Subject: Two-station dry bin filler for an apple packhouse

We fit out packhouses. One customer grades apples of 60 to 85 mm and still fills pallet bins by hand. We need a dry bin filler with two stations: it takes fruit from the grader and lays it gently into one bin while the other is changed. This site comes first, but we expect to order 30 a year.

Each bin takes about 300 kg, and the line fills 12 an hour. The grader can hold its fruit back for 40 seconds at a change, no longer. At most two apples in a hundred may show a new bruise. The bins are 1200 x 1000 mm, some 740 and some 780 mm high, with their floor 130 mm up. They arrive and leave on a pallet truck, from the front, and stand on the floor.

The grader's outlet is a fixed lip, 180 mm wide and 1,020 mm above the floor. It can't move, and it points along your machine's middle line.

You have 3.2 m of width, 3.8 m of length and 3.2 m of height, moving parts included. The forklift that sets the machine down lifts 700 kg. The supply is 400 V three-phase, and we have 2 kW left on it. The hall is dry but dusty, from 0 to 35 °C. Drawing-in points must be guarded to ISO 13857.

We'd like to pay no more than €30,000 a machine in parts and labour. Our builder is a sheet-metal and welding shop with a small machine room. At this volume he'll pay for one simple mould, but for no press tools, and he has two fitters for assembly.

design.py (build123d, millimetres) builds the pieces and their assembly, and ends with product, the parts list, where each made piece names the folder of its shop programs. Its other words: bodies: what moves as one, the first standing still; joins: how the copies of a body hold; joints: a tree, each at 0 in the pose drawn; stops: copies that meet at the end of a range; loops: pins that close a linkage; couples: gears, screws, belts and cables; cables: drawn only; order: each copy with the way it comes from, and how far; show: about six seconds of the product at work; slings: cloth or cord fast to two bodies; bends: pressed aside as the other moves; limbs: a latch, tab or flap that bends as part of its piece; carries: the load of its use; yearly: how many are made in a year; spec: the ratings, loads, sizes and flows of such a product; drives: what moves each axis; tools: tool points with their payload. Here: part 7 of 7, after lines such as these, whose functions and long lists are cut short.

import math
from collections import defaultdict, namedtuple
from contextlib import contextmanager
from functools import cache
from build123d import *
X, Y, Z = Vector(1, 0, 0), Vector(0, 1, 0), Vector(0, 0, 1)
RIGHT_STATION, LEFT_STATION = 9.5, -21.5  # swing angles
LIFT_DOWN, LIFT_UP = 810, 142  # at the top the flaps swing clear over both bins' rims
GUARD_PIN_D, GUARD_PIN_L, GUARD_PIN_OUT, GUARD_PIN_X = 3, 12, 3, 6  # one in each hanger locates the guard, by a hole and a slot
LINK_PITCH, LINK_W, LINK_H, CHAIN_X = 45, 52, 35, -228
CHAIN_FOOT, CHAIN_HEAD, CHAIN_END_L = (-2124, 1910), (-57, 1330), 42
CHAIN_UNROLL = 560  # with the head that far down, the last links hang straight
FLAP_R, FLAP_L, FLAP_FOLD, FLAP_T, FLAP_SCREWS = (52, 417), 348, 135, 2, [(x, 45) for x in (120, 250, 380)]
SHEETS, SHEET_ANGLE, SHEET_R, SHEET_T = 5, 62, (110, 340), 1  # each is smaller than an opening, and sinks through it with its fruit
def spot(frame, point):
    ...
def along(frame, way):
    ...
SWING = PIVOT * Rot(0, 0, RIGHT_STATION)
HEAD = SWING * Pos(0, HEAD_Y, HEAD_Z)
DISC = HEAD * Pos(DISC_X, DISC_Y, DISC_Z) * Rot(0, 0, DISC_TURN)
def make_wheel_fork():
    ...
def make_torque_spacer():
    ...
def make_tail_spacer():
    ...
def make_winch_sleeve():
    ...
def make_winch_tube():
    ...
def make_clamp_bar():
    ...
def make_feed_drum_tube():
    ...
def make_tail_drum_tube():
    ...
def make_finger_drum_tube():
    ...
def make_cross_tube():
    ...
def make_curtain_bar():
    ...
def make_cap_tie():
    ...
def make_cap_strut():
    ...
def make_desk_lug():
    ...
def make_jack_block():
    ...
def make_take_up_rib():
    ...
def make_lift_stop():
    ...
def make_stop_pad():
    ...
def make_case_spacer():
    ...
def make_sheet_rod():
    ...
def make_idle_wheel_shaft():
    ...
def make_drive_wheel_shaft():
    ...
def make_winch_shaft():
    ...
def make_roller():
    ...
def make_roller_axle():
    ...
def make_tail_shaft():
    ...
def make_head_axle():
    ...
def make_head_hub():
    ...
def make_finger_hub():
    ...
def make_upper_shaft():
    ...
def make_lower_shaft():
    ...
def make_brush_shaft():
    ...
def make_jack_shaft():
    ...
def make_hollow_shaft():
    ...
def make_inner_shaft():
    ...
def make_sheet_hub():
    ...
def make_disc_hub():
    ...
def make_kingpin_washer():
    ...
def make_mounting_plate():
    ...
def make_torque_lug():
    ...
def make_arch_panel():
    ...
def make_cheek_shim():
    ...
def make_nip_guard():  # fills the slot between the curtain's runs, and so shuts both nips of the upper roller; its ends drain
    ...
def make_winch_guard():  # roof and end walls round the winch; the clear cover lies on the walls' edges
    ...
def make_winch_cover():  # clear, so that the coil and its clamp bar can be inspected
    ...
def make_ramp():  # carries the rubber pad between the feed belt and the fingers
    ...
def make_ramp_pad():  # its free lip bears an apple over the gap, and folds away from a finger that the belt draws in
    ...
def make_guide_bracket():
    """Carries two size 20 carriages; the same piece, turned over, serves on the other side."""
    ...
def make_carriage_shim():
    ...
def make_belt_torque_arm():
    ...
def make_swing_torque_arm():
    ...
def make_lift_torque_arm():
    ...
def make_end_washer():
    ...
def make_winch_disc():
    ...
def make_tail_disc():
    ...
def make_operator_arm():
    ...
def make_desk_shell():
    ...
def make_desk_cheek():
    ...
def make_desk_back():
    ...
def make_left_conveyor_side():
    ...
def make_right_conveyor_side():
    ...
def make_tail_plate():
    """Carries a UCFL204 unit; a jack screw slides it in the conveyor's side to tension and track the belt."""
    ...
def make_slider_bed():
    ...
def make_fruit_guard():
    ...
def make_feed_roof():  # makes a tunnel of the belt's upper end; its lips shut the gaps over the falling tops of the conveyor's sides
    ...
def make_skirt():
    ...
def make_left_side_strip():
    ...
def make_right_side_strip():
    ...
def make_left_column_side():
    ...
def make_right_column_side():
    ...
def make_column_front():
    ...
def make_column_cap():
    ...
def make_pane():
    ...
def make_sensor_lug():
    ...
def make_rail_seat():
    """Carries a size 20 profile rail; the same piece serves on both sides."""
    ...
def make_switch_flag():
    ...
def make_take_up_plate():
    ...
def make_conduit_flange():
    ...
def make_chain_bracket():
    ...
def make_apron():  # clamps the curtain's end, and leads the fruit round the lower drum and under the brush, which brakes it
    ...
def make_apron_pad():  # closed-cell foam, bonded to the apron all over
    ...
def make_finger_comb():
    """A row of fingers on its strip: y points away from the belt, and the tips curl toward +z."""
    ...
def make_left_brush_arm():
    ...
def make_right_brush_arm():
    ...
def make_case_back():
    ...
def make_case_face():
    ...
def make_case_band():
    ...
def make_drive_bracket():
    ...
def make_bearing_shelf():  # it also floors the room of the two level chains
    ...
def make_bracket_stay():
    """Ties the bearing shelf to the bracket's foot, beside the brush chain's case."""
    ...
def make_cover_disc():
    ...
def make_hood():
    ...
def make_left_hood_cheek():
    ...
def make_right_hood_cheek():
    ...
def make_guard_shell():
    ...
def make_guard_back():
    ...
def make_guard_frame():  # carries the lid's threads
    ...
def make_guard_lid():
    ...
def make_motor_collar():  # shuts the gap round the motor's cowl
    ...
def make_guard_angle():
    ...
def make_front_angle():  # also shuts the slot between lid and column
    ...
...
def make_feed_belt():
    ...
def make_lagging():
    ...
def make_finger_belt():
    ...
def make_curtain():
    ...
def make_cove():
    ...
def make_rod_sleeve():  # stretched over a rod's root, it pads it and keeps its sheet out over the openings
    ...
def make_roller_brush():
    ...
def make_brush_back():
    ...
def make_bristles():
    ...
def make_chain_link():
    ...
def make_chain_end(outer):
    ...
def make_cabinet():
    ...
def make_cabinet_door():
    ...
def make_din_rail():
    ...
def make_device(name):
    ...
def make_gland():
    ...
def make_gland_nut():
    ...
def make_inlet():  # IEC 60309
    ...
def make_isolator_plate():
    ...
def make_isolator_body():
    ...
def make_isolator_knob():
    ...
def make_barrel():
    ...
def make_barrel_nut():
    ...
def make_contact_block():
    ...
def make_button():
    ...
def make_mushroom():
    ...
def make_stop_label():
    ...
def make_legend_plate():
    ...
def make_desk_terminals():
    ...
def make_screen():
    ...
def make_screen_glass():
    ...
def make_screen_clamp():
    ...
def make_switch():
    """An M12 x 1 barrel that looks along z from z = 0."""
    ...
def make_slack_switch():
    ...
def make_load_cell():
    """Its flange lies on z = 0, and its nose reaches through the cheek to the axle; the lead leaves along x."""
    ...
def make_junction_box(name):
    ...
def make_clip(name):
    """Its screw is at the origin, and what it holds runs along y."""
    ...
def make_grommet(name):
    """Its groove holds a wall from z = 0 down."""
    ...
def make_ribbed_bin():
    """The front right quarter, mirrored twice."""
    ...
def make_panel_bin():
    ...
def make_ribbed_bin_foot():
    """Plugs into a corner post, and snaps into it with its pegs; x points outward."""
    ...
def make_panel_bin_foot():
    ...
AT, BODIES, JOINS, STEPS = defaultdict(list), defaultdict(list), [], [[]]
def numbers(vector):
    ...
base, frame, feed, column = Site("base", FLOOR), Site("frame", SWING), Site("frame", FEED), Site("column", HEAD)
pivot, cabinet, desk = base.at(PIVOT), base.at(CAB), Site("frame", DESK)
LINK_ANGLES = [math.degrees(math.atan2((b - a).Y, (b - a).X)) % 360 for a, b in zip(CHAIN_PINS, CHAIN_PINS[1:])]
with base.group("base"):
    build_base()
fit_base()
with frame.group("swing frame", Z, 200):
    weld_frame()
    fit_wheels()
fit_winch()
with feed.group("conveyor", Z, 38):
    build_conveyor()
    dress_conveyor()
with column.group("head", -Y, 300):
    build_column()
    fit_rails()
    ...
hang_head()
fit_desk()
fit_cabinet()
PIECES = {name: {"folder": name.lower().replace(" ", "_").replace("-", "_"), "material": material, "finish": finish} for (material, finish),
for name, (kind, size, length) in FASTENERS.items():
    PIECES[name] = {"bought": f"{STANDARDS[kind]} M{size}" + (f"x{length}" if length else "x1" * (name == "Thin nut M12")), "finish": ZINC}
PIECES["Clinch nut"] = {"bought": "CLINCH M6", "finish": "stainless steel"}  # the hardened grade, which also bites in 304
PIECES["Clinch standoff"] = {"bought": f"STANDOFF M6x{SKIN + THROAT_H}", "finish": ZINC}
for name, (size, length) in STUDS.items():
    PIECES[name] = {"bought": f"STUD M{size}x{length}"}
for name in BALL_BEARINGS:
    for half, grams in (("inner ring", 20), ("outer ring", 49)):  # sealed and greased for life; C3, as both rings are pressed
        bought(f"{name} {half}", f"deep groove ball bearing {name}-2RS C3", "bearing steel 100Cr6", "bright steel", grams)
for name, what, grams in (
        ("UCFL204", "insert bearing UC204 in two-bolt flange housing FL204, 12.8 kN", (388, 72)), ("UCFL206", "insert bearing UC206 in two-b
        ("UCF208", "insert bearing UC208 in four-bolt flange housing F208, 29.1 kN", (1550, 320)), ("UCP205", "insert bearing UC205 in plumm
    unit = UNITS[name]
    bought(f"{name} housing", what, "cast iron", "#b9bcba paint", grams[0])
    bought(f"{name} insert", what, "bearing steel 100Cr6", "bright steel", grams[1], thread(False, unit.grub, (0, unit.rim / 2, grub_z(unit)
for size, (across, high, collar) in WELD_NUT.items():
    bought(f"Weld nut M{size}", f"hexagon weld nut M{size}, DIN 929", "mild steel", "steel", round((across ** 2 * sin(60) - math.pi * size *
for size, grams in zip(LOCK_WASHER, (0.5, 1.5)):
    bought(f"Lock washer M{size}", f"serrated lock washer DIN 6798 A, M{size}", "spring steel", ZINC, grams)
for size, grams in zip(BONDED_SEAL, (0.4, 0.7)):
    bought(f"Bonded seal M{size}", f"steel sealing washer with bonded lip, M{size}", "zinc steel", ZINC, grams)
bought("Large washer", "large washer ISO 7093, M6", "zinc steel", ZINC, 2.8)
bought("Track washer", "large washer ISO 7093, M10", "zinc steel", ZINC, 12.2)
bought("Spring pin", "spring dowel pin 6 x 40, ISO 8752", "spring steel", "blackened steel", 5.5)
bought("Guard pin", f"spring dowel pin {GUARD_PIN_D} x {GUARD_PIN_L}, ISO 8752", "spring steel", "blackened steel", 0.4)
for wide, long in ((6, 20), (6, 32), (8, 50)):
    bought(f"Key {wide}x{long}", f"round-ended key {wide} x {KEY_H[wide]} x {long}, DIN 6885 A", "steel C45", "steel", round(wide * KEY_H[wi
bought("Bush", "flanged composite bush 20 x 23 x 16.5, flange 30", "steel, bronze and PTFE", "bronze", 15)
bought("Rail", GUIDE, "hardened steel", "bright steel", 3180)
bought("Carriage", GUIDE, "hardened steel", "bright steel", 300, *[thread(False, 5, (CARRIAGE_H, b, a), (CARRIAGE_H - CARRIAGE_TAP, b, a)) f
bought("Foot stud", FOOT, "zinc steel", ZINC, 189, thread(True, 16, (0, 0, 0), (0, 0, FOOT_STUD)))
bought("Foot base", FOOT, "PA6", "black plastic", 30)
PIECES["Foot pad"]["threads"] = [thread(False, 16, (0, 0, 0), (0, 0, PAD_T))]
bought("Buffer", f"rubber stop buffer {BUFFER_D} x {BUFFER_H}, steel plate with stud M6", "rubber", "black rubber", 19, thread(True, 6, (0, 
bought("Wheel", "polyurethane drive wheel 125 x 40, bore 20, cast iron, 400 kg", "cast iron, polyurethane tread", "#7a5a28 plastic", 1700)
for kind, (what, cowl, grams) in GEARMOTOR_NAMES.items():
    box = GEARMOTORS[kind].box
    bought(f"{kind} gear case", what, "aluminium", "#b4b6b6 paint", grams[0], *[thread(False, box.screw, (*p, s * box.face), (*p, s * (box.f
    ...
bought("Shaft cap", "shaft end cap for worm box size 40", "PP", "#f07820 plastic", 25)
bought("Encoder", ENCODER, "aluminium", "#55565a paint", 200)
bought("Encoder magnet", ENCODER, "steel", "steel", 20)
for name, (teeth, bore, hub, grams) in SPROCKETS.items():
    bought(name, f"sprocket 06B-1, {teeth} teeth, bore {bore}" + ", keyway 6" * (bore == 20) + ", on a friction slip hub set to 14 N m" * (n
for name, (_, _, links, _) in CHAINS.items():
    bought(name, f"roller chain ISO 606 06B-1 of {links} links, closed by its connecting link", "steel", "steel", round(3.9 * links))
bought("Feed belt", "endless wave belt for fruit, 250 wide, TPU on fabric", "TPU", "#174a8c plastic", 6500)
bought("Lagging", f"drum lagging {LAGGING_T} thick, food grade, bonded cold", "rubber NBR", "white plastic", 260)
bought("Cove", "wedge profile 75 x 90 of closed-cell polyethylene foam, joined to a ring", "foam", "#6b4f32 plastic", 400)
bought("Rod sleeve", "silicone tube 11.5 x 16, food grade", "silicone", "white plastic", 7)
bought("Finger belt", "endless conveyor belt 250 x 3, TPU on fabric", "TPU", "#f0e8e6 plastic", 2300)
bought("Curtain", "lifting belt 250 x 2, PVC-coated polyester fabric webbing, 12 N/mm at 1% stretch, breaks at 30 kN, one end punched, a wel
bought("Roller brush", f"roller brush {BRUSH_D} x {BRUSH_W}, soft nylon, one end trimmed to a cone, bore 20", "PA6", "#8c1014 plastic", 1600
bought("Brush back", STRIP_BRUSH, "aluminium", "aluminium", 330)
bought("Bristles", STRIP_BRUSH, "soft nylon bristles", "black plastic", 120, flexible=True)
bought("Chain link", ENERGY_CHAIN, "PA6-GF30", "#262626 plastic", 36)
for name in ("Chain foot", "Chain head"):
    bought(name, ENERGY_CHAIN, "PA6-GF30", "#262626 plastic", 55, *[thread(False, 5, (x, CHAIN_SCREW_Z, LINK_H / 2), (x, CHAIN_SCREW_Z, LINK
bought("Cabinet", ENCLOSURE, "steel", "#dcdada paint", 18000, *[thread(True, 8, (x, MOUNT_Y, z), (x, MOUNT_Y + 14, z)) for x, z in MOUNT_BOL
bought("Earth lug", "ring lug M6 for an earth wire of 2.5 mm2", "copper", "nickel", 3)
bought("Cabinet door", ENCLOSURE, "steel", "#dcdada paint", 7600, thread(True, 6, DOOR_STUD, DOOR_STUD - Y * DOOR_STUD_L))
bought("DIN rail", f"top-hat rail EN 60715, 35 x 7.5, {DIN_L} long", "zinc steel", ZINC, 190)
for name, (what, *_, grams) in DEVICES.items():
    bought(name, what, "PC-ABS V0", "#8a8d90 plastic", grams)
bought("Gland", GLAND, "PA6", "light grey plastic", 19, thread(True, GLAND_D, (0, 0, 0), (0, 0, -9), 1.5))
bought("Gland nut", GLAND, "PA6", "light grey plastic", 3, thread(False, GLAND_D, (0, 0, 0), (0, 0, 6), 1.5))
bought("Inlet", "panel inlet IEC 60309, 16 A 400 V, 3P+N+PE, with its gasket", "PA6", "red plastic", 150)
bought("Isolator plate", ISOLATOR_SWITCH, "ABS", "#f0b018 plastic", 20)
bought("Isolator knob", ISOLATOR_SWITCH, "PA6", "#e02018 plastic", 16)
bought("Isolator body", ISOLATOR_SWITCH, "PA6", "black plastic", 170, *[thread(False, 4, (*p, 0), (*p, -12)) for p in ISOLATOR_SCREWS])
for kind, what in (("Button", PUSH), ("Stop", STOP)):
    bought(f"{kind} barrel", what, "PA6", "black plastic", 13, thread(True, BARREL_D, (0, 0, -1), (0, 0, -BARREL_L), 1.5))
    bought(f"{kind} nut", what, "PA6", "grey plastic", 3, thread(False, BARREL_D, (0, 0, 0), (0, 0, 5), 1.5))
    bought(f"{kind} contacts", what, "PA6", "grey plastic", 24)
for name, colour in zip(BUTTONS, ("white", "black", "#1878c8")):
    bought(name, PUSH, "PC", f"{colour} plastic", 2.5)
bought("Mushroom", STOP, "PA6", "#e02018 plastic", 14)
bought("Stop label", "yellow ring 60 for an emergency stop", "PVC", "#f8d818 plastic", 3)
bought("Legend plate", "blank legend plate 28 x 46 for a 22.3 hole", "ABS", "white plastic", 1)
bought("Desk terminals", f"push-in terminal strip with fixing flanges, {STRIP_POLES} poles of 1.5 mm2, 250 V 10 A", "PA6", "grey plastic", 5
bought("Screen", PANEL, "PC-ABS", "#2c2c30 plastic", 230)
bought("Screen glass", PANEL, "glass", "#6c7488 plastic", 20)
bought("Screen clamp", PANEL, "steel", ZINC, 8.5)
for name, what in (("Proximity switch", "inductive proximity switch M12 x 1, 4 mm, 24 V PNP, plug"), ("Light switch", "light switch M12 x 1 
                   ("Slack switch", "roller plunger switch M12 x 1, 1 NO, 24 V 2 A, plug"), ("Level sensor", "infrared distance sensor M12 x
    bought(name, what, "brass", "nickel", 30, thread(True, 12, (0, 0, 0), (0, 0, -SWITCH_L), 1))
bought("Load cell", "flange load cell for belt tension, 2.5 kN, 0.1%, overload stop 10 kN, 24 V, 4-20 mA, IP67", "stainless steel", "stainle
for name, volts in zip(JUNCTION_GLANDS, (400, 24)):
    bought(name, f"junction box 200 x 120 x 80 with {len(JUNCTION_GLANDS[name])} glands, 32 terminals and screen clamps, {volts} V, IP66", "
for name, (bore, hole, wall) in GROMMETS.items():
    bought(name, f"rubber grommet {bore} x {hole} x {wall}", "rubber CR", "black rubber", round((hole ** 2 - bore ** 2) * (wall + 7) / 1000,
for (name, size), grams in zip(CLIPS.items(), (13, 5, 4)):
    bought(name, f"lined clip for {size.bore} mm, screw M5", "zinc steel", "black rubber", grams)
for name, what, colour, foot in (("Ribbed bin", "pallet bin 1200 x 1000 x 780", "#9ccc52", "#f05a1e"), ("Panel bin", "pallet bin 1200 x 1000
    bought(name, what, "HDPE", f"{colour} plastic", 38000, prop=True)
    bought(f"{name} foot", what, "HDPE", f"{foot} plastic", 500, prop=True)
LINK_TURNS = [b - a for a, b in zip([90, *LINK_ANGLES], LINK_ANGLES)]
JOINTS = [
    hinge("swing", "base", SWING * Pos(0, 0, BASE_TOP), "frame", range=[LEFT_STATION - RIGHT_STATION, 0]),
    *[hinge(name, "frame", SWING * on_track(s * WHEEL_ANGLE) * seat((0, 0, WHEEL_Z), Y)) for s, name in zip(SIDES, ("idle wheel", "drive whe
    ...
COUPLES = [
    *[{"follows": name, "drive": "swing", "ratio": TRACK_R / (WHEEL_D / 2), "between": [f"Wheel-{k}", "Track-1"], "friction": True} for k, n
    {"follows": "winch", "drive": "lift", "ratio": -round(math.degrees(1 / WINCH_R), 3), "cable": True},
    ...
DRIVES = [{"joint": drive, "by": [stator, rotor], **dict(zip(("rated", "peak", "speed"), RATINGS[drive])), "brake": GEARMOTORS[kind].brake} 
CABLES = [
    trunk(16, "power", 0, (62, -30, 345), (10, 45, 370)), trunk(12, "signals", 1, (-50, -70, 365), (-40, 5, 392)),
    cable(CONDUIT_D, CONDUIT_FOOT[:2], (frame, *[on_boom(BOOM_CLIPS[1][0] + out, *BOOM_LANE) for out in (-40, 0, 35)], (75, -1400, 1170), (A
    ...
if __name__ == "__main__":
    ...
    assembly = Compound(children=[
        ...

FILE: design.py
        *[place * piece for piece in [make_wheel_fork()] for place in AT["Wheel fork"]],  # Wheel fork
        *[place * piece for piece in [make_weld_nut(10)] for place in AT["Weld nut M10"]],  # Weld nut M10
        AT["Torque lug"][0] * make_torque_lug(),  # Torque lug-1
        AT["Nip guard"][0] * make_nip_guard(),  # Nip guard-1
        *[place * piece for piece in [make_wheel()] for place in AT["Wheel"]],  # Wheel
        AT["Idle wheel shaft"][0] * make_idle_wheel_shaft(),  # Idle wheel shaft-1
        *[place * piece for piece in [make_spring_pin()] for place in AT["Spring pin"]],  # Spring pin
        *[place * piece for piece in [make_housing("UCFL204")] for place in AT["UCFL204 housing"]],  # UCFL204 housing
        *[place * piece for piece in [make_insert("UCFL204")] for place in AT["UCFL204 insert"]],  # UCFL204 insert
        *[place * piece for piece in [make_bolt(10, 25)] for place in AT["Bolt M10x25"]],  # Bolt M10x25
        *[place * piece for piece in [make_set_screw(6, 5)] for place in AT["Set screw M6x5"]],  # Set screw M6x5
        *[place * piece for piece in [make_buffer()] for place in AT["Buffer"]],  # Buffer
        AT["Drive wheel shaft"][0] * make_drive_wheel_shaft(),  # Drive wheel shaft-1
        *[place * piece for piece in [make_key(6, 32)] for place in AT["Key 6x32"]],  # Key 6x32
        *[place * piece for piece in [make_torque_spacer()] for place in AT["Torque spacer"]],  # Torque spacer
        AT["Swing rotor"][0] * make_rotor("Swing"),  # Swing rotor-1
        AT["Swing worm wheel"][0] * make_worm_wheel("Swing"),  # Swing worm wheel-1
        AT["Swing stator"][0] * make_stator("Swing"),  # Swing stator-1
        AT["Swing gear case"][0] * make_gear_case("Swing"),  # Swing gear case-1
        AT["Swing cowl"][0] * make_cowl("Swing"),  # Swing cowl-1
        AT["Swing brake"][0] * make_brake("Swing"),  # Swing brake-1
        AT["Swing torque arm"][0] * make_swing_torque_arm(),  # Swing torque arm-1
        *[place * piece for piece in [make_bolt(6, 16)] for place in AT["Bolt M6x16"]],  # Bolt M6x16
        *[place * piece for piece in [make_bolt(8, 70)] for place in AT["Bolt M8x70"]],  # Bolt M8x70
        *[place * piece for piece in [make_end_washer()] for place in AT["End washer"]],  # End washer
        *[place * piece for piece in [make_shaft_cap()] for place in AT["Shaft cap"]],  # Shaft cap
        *[place * piece for piece in [make_bolt(6, 12)] for place in AT["Bolt M6x12"]],  # Bolt M6x12
        *[place * piece for piece in [make_set_screw(8, 6)] for place in AT["Set screw M8x6"]],  # Set screw M8x6
        AT["Kingpin washer"][0] * make_kingpin_washer(),  # Kingpin washer-1
        *[place * piece for piece in [make_lock_washer(12)] for place in AT["Lock washer M12"]],  # Lock washer M12
        *[place * piece for piece in [make_bolt(12, 25)] for place in AT["Bolt M12x25"]],  # Bolt M12x25
        AT["Winch shaft"][0] * make_winch_shaft(),  # Winch shaft-1
        *[place * piece for piece in [make_winch_disc()] for place in AT["Winch disc"]],  # Winch disc
        AT["Winch tube"][0] * make_winch_tube(),  # Winch tube-1
        *[place * piece for piece in [make_housing("UCP205")] for place in AT["UCP205 housing"]],  # UCP205 housing
        *[place * piece for piece in [make_insert("UCP205")] for place in AT["UCP205 insert"]],  # UCP205 insert
        *[place * piece for piece in [make_bolt(10, 65)] for place in AT["Bolt M10x65"]],  # Bolt M10x65
        *[place * piece for piece in [make_nut(10)] for place in AT["Nut M10"]],  # Nut M10
        AT["Winch sleeve"][0] * make_winch_sleeve(),  # Winch sleeve-1
        AT["Key 8x50"][0] * make_key(8, 50),  # Key 8x50-1
        AT["Lift rotor"][0] * make_rotor("Lift"),  # Lift rotor-1
        AT["Lift worm wheel"][0] * make_worm_wheel("Lift"),  # Lift worm wheel-1
        AT["Lift stator"][0] * make_stator("Lift"),  # Lift stator-1
        AT["Lift gear case"][0] * make_gear_case("Lift"),  # Lift gear case-1
        AT["Lift cowl"][0] * make_cowl("Lift"),  # Lift cowl-1
        AT["Lift brake"][0] * make_brake("Lift"),  # Lift brake-1
        AT["Lift torque arm"][0] * make_lift_torque_arm(),  # Lift torque arm-1
        *[place * piece for piece in [make_bolt(8, 16)] for place in AT["Bolt M8x16"]],  # Bolt M8x16
        AT["Encoder magnet"][0] * make_encoder_magnet(),  # Encoder magnet-1
        AT["Encoder"][0] * make_encoder(),  # Encoder-1
        *[place * piece for piece in [make_bolt(8, 12)] for place in AT["Bolt M8x12"]],  # Bolt M8x12
        *[place * piece for piece in [make_roller()] for place in AT["Roller"]],  # Roller
        *[place * piece for piece in [make_roller_axle()] for place in AT["Roller axle"]],  # Roller axle
        *[place * piece for piece in [make_inner_ring("6004")] for place in AT["6004 inner ring"]],  # 6004 inner ring
        *[place * piece for piece in [make_outer_ring("6004")] for place in AT["6004 outer ring"]],  # 6004 outer ring
        *[place * piece for piece in [make_load_cell()] for place in AT["Load cell"]],  # Load cell
        *[place * piece for piece in [make_bolt(10, 40)] for place in AT["Bolt M10x40"]],  # Bolt M10x40
        AT["Slack switch"][0] * make_slack_switch(),  # Slack switch-1
        *[place * piece for piece in [make_arch_panel()] for place in AT["Arch panel"]],  # Arch panel
        *[place * piece for piece in [make_button_screw(5, 16)] for place in AT["Button screw M5x16"]],  # Button screw M5x16
        *[place * piece for piece in [make_nut(5)] for place in AT["Nut M5"]],  # Nut M5
        AT["Slider bed"][0] * make_slider_bed(),  # Slider bed-1
        *[place * piece for piece in [make_clinch_nut()] for place in AT["Clinch nut"]],  # Clinch nut
        AT["Feed belt"][0] * make_feed_belt(),  # Feed belt-1
        AT["Tail shaft"][0] * make_tail_shaft(),  # Tail shaft-1
        *[place * piece for piece in [make_tail_disc()] for place in AT["Tail disc"]],  # Tail disc
        AT["Tail drum tube"][0] * make_tail_drum_tube(),  # Tail drum tube-1
        AT["Lagging"][0] * make_lagging(),  # Lagging-1
        AT["Feed drum tube"][0] * make_feed_drum_tube(),  # Feed drum tube-1
        *[place * piece for piece in [make_head_hub()] for place in AT["Head hub"]],  # Head hub
        AT["Head axle"][0] * make_head_axle(),  # Head axle-1
        AT["Left conveyor side"][0] * make_left_conveyor_side(),  # Left conveyor side-1
        *[place * piece for piece in [make_stud("Stud M6")] for place in AT["Stud M6"]],  # Stud M6
        *[place * piece for piece in [make_button_screw(6, 12)] for place in AT["Button screw M6x12"]],  # Button screw M6x12
        *[place * piece for piece in [make_tail_plate()] for place in AT["Tail plate"]],  # Tail plate
        *[place * piece for piece in [make_large_washer("Large washer")] for place in AT["Large washer"]],  # Large washer
        *[place * piece for piece in [make_nut(6)] for place in AT["Nut M6"]],  # Nut M6
        *[place * piece for piece in [make_jack_block()] for place in AT["Jack block"]],  # Jack block
        *[place * piece for piece in [make_bolt(8, 80)] for place in AT["Bolt M8x80"]],  # Bolt M8x80
        AT["Right conveyor side"][0] * make_right_conveyor_side(),  # Right conveyor side-1
        *[place * piece for piece in [make_fruit_guard()] for place in AT["Fruit guard"]],  # Fruit guard
        *[place * piece for piece in [make_button_screw(6, 10)] for place in AT["Button screw M6x10"]],  # Button screw M6x10
        *[place * piece for piece in [make_skirt()] for place in AT["Skirt"]],  # Skirt
        AT["Left side strip"][0] * make_left_side_strip(),  # Left side strip-1
        AT["Right side strip"][0] * make_right_side_strip(),  # Right side strip-1
        AT["Tail spacer"][0] * make_tail_spacer(),  # Tail spacer-1
        AT["Bolt M8x100"][0] * make_bolt(8, 100),  # Bolt M8x100-1
        AT["Feed rotor"][0] * make_rotor("Feed"),  # Feed rotor-1
        AT["Belt rotor"][0] * make_rotor("Belt"),  # Belt rotor-1
        AT["Feed worm wheel"][0] * make_worm_wheel("Feed"),  # Feed worm wheel-1
        AT["Belt worm wheel"][0] * make_worm_wheel("Belt"),  # Belt worm wheel-1
        AT["Feed stator"][0] * make_stator("Feed"),  # Feed stator-1
        AT["Belt stator"][0] * make_stator("Belt"),  # Belt stator-1
        AT["Feed gear case"][0] * make_gear_case("Feed"),  # Feed gear case-1
        AT["Belt gear case"][0] * make_gear_case("Belt"),  # Belt gear case-1
        AT["Feed cowl"][0] * make_cowl("Feed"),  # Feed cowl-1
        AT["Belt cowl"][0] * make_cowl("Belt"),  # Belt cowl-1
        *[place * piece for piece in [make_belt_torque_arm()] for place in AT["Belt torque arm"]],  # Belt torque arm
        AT["Ramp"][0] * make_ramp(),  # Ramp-1
        AT["Ramp pad"][0] * make_ramp_pad(),  # Ramp pad-1
        *[place * piece for piece in [make_cheek_shim()] for place in AT["Cheek shim"]],  # Cheek shim
        *[place * piece for piece in [make_button_screw(4, 10)] for place in AT["Button screw M4x10"]],  # Button screw M4x10
        AT["Feed roof"][0] * make_feed_roof(),  # Feed roof-1
        AT["Left column side"][0] * make_left_column_side(),  # Left column side-1
        AT["Sensor lug"][0] * make_sensor_lug(),  # Sensor lug-1
        AT["Curtain bar"][0] * make_curtain_bar(),  # Curtain bar-1
        AT["Right column side"][0] * make_right_column_side(),  # Right column side-1
        AT["Column front"][0] * make_column_front(),  # Column front-1
        *[place * piece for piece in [make_weld_nut(6)] for place in AT["Weld nut M6"]],  # Weld nut M6
        *[place * piece for piece in [make_stud("Stud")] for place in AT["Stud"]],  # Stud
        *[place * piece for piece in [make_pane()] for place in AT["Pane"]],  # Pane
        *[place * piece for piece in [make_nut(4)] for place in AT["Nut M4"]],  # Nut M4
        *[place * piece for piece in [make_finger_drum_tube()] for place in AT["Finger drum tube"]],  # Finger drum tube
        *[place * piece for piece in [make_finger_hub()] for place in AT["Finger hub"]],  # Finger hub
        AT["Finger belt"][0] * make_finger_belt(),  # Finger belt-1
        *[place * piece for piece in [make_finger_comb()] for place in AT["Finger comb"]],  # Finger comb
        AT["Upper shaft"][0] * make_upper_shaft(),  # Upper shaft-1
        AT["Lower shaft"][0] * make_lower_shaft(),  # Lower shaft-1
        *[place * piece for piece in [make_take_up_plate()] for place in AT["Take-up plate"]],  # Take-up plate
        *[place * piece for piece in [make_take_up_rib()] for place in AT["Take-up rib"]],  # Take-up rib
        *[place * piece for piece in [make_bolt(6, 18)] for place in AT["Bolt M6x18"]],  # Bolt M6x18
        *[place * piece for piece in [make_bolt(6, 25)] for place in AT["Bolt M6x25"]],  # Bolt M6x25
        *[place * piece for piece in [make_bolt(8, 50)] for place in AT["Bolt M8x50"]],  # Bolt M8x50
        AT["Apron"][0] * make_apron(),  # Apron-1
        AT["Apron pad"][0] * make_apron_pad(),  # Apron pad-1
        AT["Cross tube"][0] * make_cross_tube(),  # Cross tube-1
        AT["Cap tie"][0] * make_cap_tie(),  # Cap tie-1
        AT["Cap strut"][0] * make_cap_strut(),  # Cap strut-1
        *[place * piece for piece in [make_conduit_flange()] for place in AT["Conduit flange"]],  # Conduit flange
        *[place * piece for piece in [make_grommet("Conduit grommet")] for place in AT["Conduit grommet"]],  # Conduit grommet
        *[place * piece for piece in [make_button_screw(6, 16)] for place in AT["Button screw M6x16"]],  # Button screw M6x16
        AT["Column cap"][0] * make_column_cap(),  # Column cap-1
        AT["Chain bracket"][0] * make_chain_bracket(),  # Chain bracket-1
        AT["Level sensor"][0] * make_switch(),  # Level sensor-1
        *[place * piece for piece in [make_rail_seat()] for place in AT["Rail seat"]],  # Rail seat
        *[place * piece for piece in [make_switch_flag()] for place in AT["Switch flag"]],  # Switch flag
        *[place * piece for piece in [make_button_screw(6, 14)] for place in AT["Button screw M6x14"]],  # Button screw M6x14
        *[place * piece for piece in [make_button_screw(6, 20)] for place in AT["Button screw M6x20"]],  # Button screw M6x20
        *[place * piece for piece in [make_rail()] for place in AT["Rail"]],  # Rail
        *[place * piece for piece in [make_cap_screw(5, 16)] for place in AT["Cap screw M5x16"]],  # Cap screw M5x16
        *[place * piece for piece in [make_carriage()] for place in AT["Carriage"]],  # Carriage
        *[place * piece for piece in [make_lift_stop()] for place in AT["Lift stop"]],  # Lift stop
        *[place * piece for piece in [make_bolt(8, 35)] for place in AT["Bolt M8x35"]],  # Bolt M8x35
        *[place * piece for piece in [make_clip("Clip")] for place in AT["Clip"]],  # Clip
        *[place * piece for piece in [make_button_screw(5, 8)] for place in AT["Button screw M5x8"]],  # Button screw M5x8
        *[place * piece for piece in [make_clip("Cable clip")] for place in AT["Cable clip"]],  # Cable clip
        *[place * piece for piece in [make_clip("Sensor clip")] for place in AT["Sensor clip"]],  # Sensor clip
        AT["Sensor grommet"][0] * make_grommet("Sensor grommet"),  # Sensor grommet-1
        *[place * piece for piece in [make_guard_angle()] for place in AT["Guard angle"]],  # Guard angle
        *[place * piece for piece in [make_button_screw(5, 12)] for place in AT["Button screw M5x12"]],  # Button screw M5x12
        AT["Front angle"][0] * make_front_angle(),  # Front angle-1
        AT["Drive bracket"][0] * make_drive_bracket(),  # Drive bracket-1
        *[place * piece for piece in [make_weld_nut(14)] for place in AT["Weld nut M14"]],  # Weld nut M14
        AT["Right brush arm"][0] * make_right_brush_arm(),  # Right brush arm-1
        AT["Bearing shelf"][0] * make_bearing_shelf(),  # Bearing shelf-1
        *[place * piece for piece in [make_housing("UCFL206")] for place in AT["UCFL206 housing"]],  # UCFL206 housing
        *[place * piece for piece in [make_insert("UCFL206")] for place in AT["UCFL206 insert"]],  # UCFL206 insert
        AT["Left brush arm"][0] * make_left_brush_arm(),  # Left brush arm-1
        AT["Roller brush"][0] * make_roller_brush(),  # Roller brush-1
        AT["Brush shaft"][0] * make_brush_shaft(),  # Brush shaft-1
        AT["Case back"][0] * make_case_back(),  # Case back-1
        *[place * piece for piece in [make_case_spacer()] for place in AT["Case spacer"]],  # Case spacer
        *[place * piece for piece in [make_key(6, 20)] for place in AT["Key 6x20"]],  # Key 6x20

        AT["Keyed sprocket 26"][0] * make_sprocket("Keyed sprocket 26"),  # Keyed sprocket 26-1
        *[place * piece for piece in [make_sprocket("Sprocket 15")] for place in AT["Sprocket 15"]],  # Sprocket 15
        *[place * piece for piece in [make_set_screw(6, 6)] for place in AT["Set screw M6x6"]],  # Set screw M6x6
        AT["Brush chain"][0] * make_chain("Brush chain"),  # Brush chain-1
        AT["Case face"][0] * make_case_face(),  # Case face-1
        AT["Case band"][0] * make_case_band(),  # Case band-1
        *[place * piece for piece in [make_bolt(6, 75)] for place in AT["Bolt M6x75"]],  # Bolt M6x75
        AT["Bracket stay"][0] * make_bracket_stay(),  # Bracket stay-1
        *[place * piece for piece in [make_bolt(6, 10)] for place in AT["Bolt M6x10"]],  # Bolt M6x10
        AT["Cover disc"][0] * make_cover_disc(),  # Cover disc-1
        *[place * piece for piece in [make_stud("Cover stud")] for place in AT["Cover stud"]],  # Cover stud
        AT["Jack shaft"][0] * make_jack_shaft(),  # Jack shaft-1
        AT["Sprocket 30"][0] * make_sprocket("Sprocket 30"),  # Sprocket 30-1
        AT["Sprocket 38"][0] * make_sprocket("Sprocket 38"),  # Sprocket 38-1
        AT["Disc rotor"][0] * make_rotor("Disc"),  # Disc rotor-1
        AT["Disc worm wheel"][0] * make_worm_wheel("Disc"),  # Disc worm wheel-1
        AT["Disc stator"][0] * make_stator("Disc"),  # Disc stator-1
        AT["Disc gear case"][0] * make_gear_case("Disc"),  # Disc gear case-1
        AT["Disc cowl"][0] * make_cowl("Disc"),  # Disc cowl-1
        AT["Hollow shaft"][0] * make_hollow_shaft(),  # Hollow shaft-1
        AT["Sheet hub"][0] * make_sheet_hub(),  # Sheet hub-1
        *[place * piece for piece in [make_bush()] for place in AT["Bush"]],  # Bush
        *[place * piece for piece in [make_sheet_rod()] for place in AT["Sheet rod"]],  # Sheet rod
        *[place * piece for piece in [make_rod_sleeve()] for place in AT["Rod sleeve"]],  # Rod sleeve
        *[place * piece for piece in [make_sheet_pocket()] for place in AT["Sheet pocket"]],  # Sheet pocket
        *[place * piece for piece in [make_sector_sheet()] for place in AT["Sector sheet"]],  # Sector sheet
        AT["Sprocket 21"][0] * make_sprocket("Sprocket 21"),  # Sprocket 21-1
        AT["Disc"][0] * make_disc(),  # Disc-1
        AT["Rim"][0] * make_rim(),  # Rim-1
        AT["Disc hub"][0] * make_disc_hub(),  # Disc hub-1
        AT["Disc spider"][0] * make_disc_spider(),  # Disc spider-1
        AT["Inner shaft"][0] * make_inner_shaft(),  # Inner shaft-1
        AT["Disc pad"][0] * make_disc_pad(),  # Disc pad-1
        AT["Cove"][0] * make_cove(),  # Cove-1
        *[place * piece for piece in [make_flap()] for place in AT["Flap"]],  # Flap
        *[place * piece for piece in [make_flap_strip()] for place in AT["Flap strip"]],  # Flap strip
        *[place * piece for piece in [make_bristles()] for place in AT["Bristles"]],  # Bristles
        *[place * piece for piece in [make_brush_back()] for place in AT["Brush back"]],  # Brush back
        AT["Sheet chain"][0] * make_chain("Sheet chain"),  # Sheet chain-1
        AT["Disc chain"][0] * make_chain("Disc chain"),  # Disc chain-1
        AT["Hood"][0] * make_hood(),  # Hood-1
        AT["Left hood cheek"][0] * make_left_hood_cheek(),  # Left hood cheek-1
        AT["Right hood cheek"][0] * make_right_hood_cheek(),  # Right hood cheek-1
        AT["Guard shell"][0] * make_guard_shell(),  # Guard shell-1
        AT["Motor grommet"][0] * make_grommet("Motor grommet"),  # Motor grommet-1
        AT["Guard back"][0] * make_guard_back(),  # Guard back-1
        AT["Guard frame"][0] * make_guard_frame(),  # Guard frame-1
        AT["Guard lid"][0] * make_guard_lid(),  # Guard lid-1
        AT["Motor collar"][0] * make_motor_collar(),  # Motor collar-1
        *[place * piece for piece in [make_button_screw(4, 8)] for place in AT["Button screw M4x8"]],  # Button screw M4x8
        *[place * piece for piece in [make_guide_bracket()] for place in AT["Guide bracket"]],  # Guide bracket
        *[place * piece for piece in [make_stop_pad()] for place in AT["Stop pad"]],  # Stop pad
        *[place * piece for piece in [make_carriage_shim()] for place in AT["Carriage shim"]],  # Carriage shim
        *[place * piece for piece in [make_bolt(8, 55)] for place in AT["Bolt M8x55"]],  # Bolt M8x55
        *[place * piece for piece in [make_set_screw(6, 8)] for place in AT["Set screw M6x8"]],  # Set screw M6x8
        *[place * piece for piece in [make_cap_screw(5, 12)] for place in AT["Cap screw M5x12"]],  # Cap screw M5x12
        AT["Clamp bar"][0] * make_clamp_bar(),  # Clamp bar-1
        *[place * piece for piece in [make_sunk_screw(5, 12)] for place in AT["Sunk screw M5x12"]],  # Sunk screw M5x12
        AT["Curtain"][0] * make_curtain(),  # Curtain-1
        *[place * piece for piece in [make_spring_pin(GUARD_PIN_D, GUARD_PIN_L)] for place in AT["Guard pin"]],  # Guard pin
        AT["Winch guard"][0] * make_winch_guard(),  # Winch guard-1
        *[place * piece for piece in [make_clinch_standoff()] for place in AT["Clinch standoff"]],  # Clinch standoff
        AT["Winch cover"][0] * make_winch_cover(),  # Winch cover-1
        AT["Chain foot"][0] * make_chain_end(False),  # Chain foot-1
        AT["Chain head"][0] * make_chain_end(True),  # Chain head-1
        *[place * piece for piece in [make_button_screw(5, 10)] for place in AT["Button screw M5x10"]],  # Button screw M5x10
        *[place * piece for piece in [make_chain_link()] for place in AT["Chain link"]],  # Chain link
        AT["Junction box"][0] * make_junction_box("Junction box"),  # Junction box-1
        AT["Signal box"][0] * make_junction_box("Signal box"),  # Signal box-1
        *[place * piece for piece in [make_grommet("Arm grommet")] for place in AT["Arm grommet"]],  # Arm grommet
        AT["Operator arm"][0] * make_operator_arm(),  # Operator arm-1
        AT["Desk shell"][0] * make_desk_shell(),  # Desk shell-1
        *[place * piece for piece in [make_desk_cheek()] for place in AT["Desk cheek"]],  # Desk cheek
        AT["Desk terminals"][0] * make_desk_terminals(),  # Desk terminals-1
        *[place * piece for piece in [make_legend_plate()] for place in AT["Legend plate"]],  # Legend plate
        *[place * piece for piece in [make_barrel()] for place in AT["Button barrel"]],  # Button barrel
        AT["White button"][0] * make_button(),  # White button-1
        *[place * piece for piece in [make_barrel_nut()] for place in AT["Button nut"]],  # Button nut
        *[place * piece for piece in [make_contact_block()] for place in AT["Button contacts"]],  # Button contacts
        AT["Black button"][0] * make_button(),  # Black button-1
        AT["Blue button"][0] * make_button(),  # Blue button-1
        AT["Stop label"][0] * make_stop_label(),  # Stop label-1
        AT["Stop barrel"][0] * make_barrel(),  # Stop barrel-1
        AT["Mushroom"][0] * make_mushroom(),  # Mushroom-1
        AT["Stop nut"][0] * make_barrel_nut(),  # Stop nut-1
        AT["Stop contacts"][0] * make_contact_block(),  # Stop contacts-1
        AT["Screen"][0] * make_screen(),  # Screen-1
        AT["Screen glass"][0] * make_screen_glass(),  # Screen glass-1
        *[place * piece for piece in [make_screen_clamp()] for place in AT["Screen clamp"]],  # Screen clamp
        AT["Desk back"][0] * make_desk_back(),  # Desk back-1
        *[place * piece for piece in [make_desk_lug()] for place in AT["Desk lug"]],  # Desk lug
        AT["Cabinet"][0] * make_cabinet(),  # Cabinet-1
        *[place * piece for piece in [make_bonded_seal(8)] for place in AT["Bonded seal M8"]],  # Bonded seal M8
        *[place * piece for piece in [make_bolt(8, 60)] for place in AT["Bolt M8x60"]],  # Bolt M8x60
        AT["Bonded seal M6"][0] * make_bonded_seal(6),  # Bonded seal M6-1
        AT["Mounting plate"][0] * make_mounting_plate(),  # Mounting plate-1
        *[place * piece for piece in [make_weld_nut(5)] for place in AT["Weld nut M5"]],  # Weld nut M5
        *[place * piece for piece in [make_din_rail()] for place in AT["DIN rail"]],  # DIN rail
        *[place * piece for piece in [make_device("Inverter")] for place in AT["Inverter"]],  # Inverter
        AT["Breaker"][0] * make_device("Breaker"),  # Breaker-1
        *[place * piece for piece in [make_device("Contactor")] for place in AT["Contactor"]],  # Contactor
        AT["Power supply"][0] * make_device("Power supply"),  # Power supply-1
        AT["Safety relay"][0] * make_device("Safety relay"),  # Safety relay-1
        *[place * piece for piece in [make_device("Brake relay")] for place in AT["Brake relay"]],  # Brake relay
        AT["Controller"][0] * make_device("Controller"),  # Controller-1
        *[place * piece for piece in [make_device("Terminal row")] for place in AT["Terminal row"]],  # Terminal row
        AT["Earth block"][0] * make_device("Earth block"),  # Earth block-1
        *[place * piece for piece in [make_gland()] for place in AT["Gland"]],  # Gland
        *[place * piece for piece in [make_gland_nut()] for place in AT["Gland nut"]],  # Gland nut
        AT["Isolator body"][0] * make_isolator_body(),  # Isolator body-1
        AT["Isolator plate"][0] * make_isolator_plate(),  # Isolator plate-1
        *[place * piece for piece in [make_button_screw(4, 16)] for place in AT["Button screw M4x16"]],  # Button screw M4x16
        AT["Isolator knob"][0] * make_isolator_knob(),  # Isolator knob-1
        AT["Inlet"][0] * make_inlet(),  # Inlet-1
        *[place * piece for piece in [make_button_screw(4, 12)] for place in AT["Button screw M4x12"]],  # Button screw M4x12
        AT["Cabinet door"][0] * make_cabinet_door(),  # Cabinet door-1
        AT["Ribbed bin"][0] * make_ribbed_bin(),  # Ribbed bin-1
        *[place * piece for piece in [make_ribbed_bin_foot()] for place in AT["Ribbed bin foot"]],  # Ribbed bin foot
        AT["Panel bin"][0] * make_panel_bin(),  # Panel bin-1
        *[place * piece for piece in [make_panel_bin_foot()] for place in AT["Panel bin foot"]],  # Panel bin foot
    ])


def lifted(lift):
    """The head at a height: the energy chain's last five links straighten as it sinks."""
    return {"lift": lift, **{f"link {k}": round(turn * lift / CHAIN_UNROLL, 1) for k, turn in list(enumerate(LINK_TURNS, 1))[-5:]}}


product = {
    "name": "Two-station dry bin filler",
    "yearly": 30,
    "pieces": PIECES,
    "bodies": dict(BODIES),
    "joins": JOINS,
    "joints": JOINTS,
    "stops": [
        {"joint": "swing", "at": 0, "between": ["Buffer-2", "Swing stop-1"]},
        {"joint": "swing", "at": LEFT_STATION - RIGHT_STATION, "between": ["Buffer-1", "End post-1"]},
        {"joint": "lift", "at": LIFT_UP, "between": ["Buffer-3", "Stop pad-1"]},
        {"joint": "lift", "at": -LIFT_DOWN, "between": ["Buffer-4", "Stop pad-2"]}],
    "loops": [{"between": [f"link {len(LINK_ANGLES)}", "column"], "at": numbers(spot(HEAD, (CHAIN_X, *CHAIN_HEAD))), "axis": numbers(along(SWING, X))}],
    "couples": COUPLES,
    "drives": DRIVES,
    "tools": [{"on": "Disc-1", "at": numbers(DISC.position), "payload_kg": 10}],
    "slings": [["Curtain-1", "column", "winch"]],
    "bends": [[f"{soft}-{k}", f"{name}-1"] for soft in ("Flap", "Bristles") for k in (1, 2) for name in ("Ribbed bin", "Panel bin")] + [[f"Sector sheet-{k + 1}", "Disc pad-1"] for k in range(SHEETS)],
    "limbs": [
        {"name": f"flap {k}", "of": f"Flap-{k}", "box": [[FLAP_R[0] - 1, 0, -FLAP_L - 1], [FLAP_R[1] + 1, 6, -FLAP_FOLD]], "at": numbers(spot(DISC * half, (sum(FLAP_R) / 2, 3, -FLAP_FOLD))), "axis": numbers(along(DISC * half, -X)), "range": [0, 68]}
        for k, half in enumerate(HALVES, 1)],
    "cables": CABLES,
    "order": STEPS[0],
    "show": [
        {"move": {**lifted(-310), "disc": 20}, "seconds": 0.8, "steady": True},
        {"move": {**lifted(-600), "flap 1": 60, "flap 2": 60, "feed": 180, "fingers": -180, "disc": 50}, "seconds": 0.8, "steady": True},
        {"move": {**lifted(-310), "flap 1": 0, "flap 2": 0, "feed": 480, "fingers": -480, "disc": 100}, "seconds": 1.3, "steady": True},
        {"move": {**lifted(LIFT_UP), "feed": 800, "fingers": -800, "disc": 150}, "seconds": 1.5, "steady": True},
        {"move": {"swing": LEFT_STATION - RIGHT_STATION}, "seconds": 1.8},
        {"move": {**lifted(-310), "feed": 1000, "fingers": -1000, "disc": 195}, "seconds": 1.4}],
    "carries": [{"on": ["Disc pad-1"], "newtons": 100}, {"on": ["Slider bed-1"], "newtons": 150}],
    "spec": {"grams": 610000, "volts": 400, "watts": 2000}}  # the mass is an estimate, without the bins
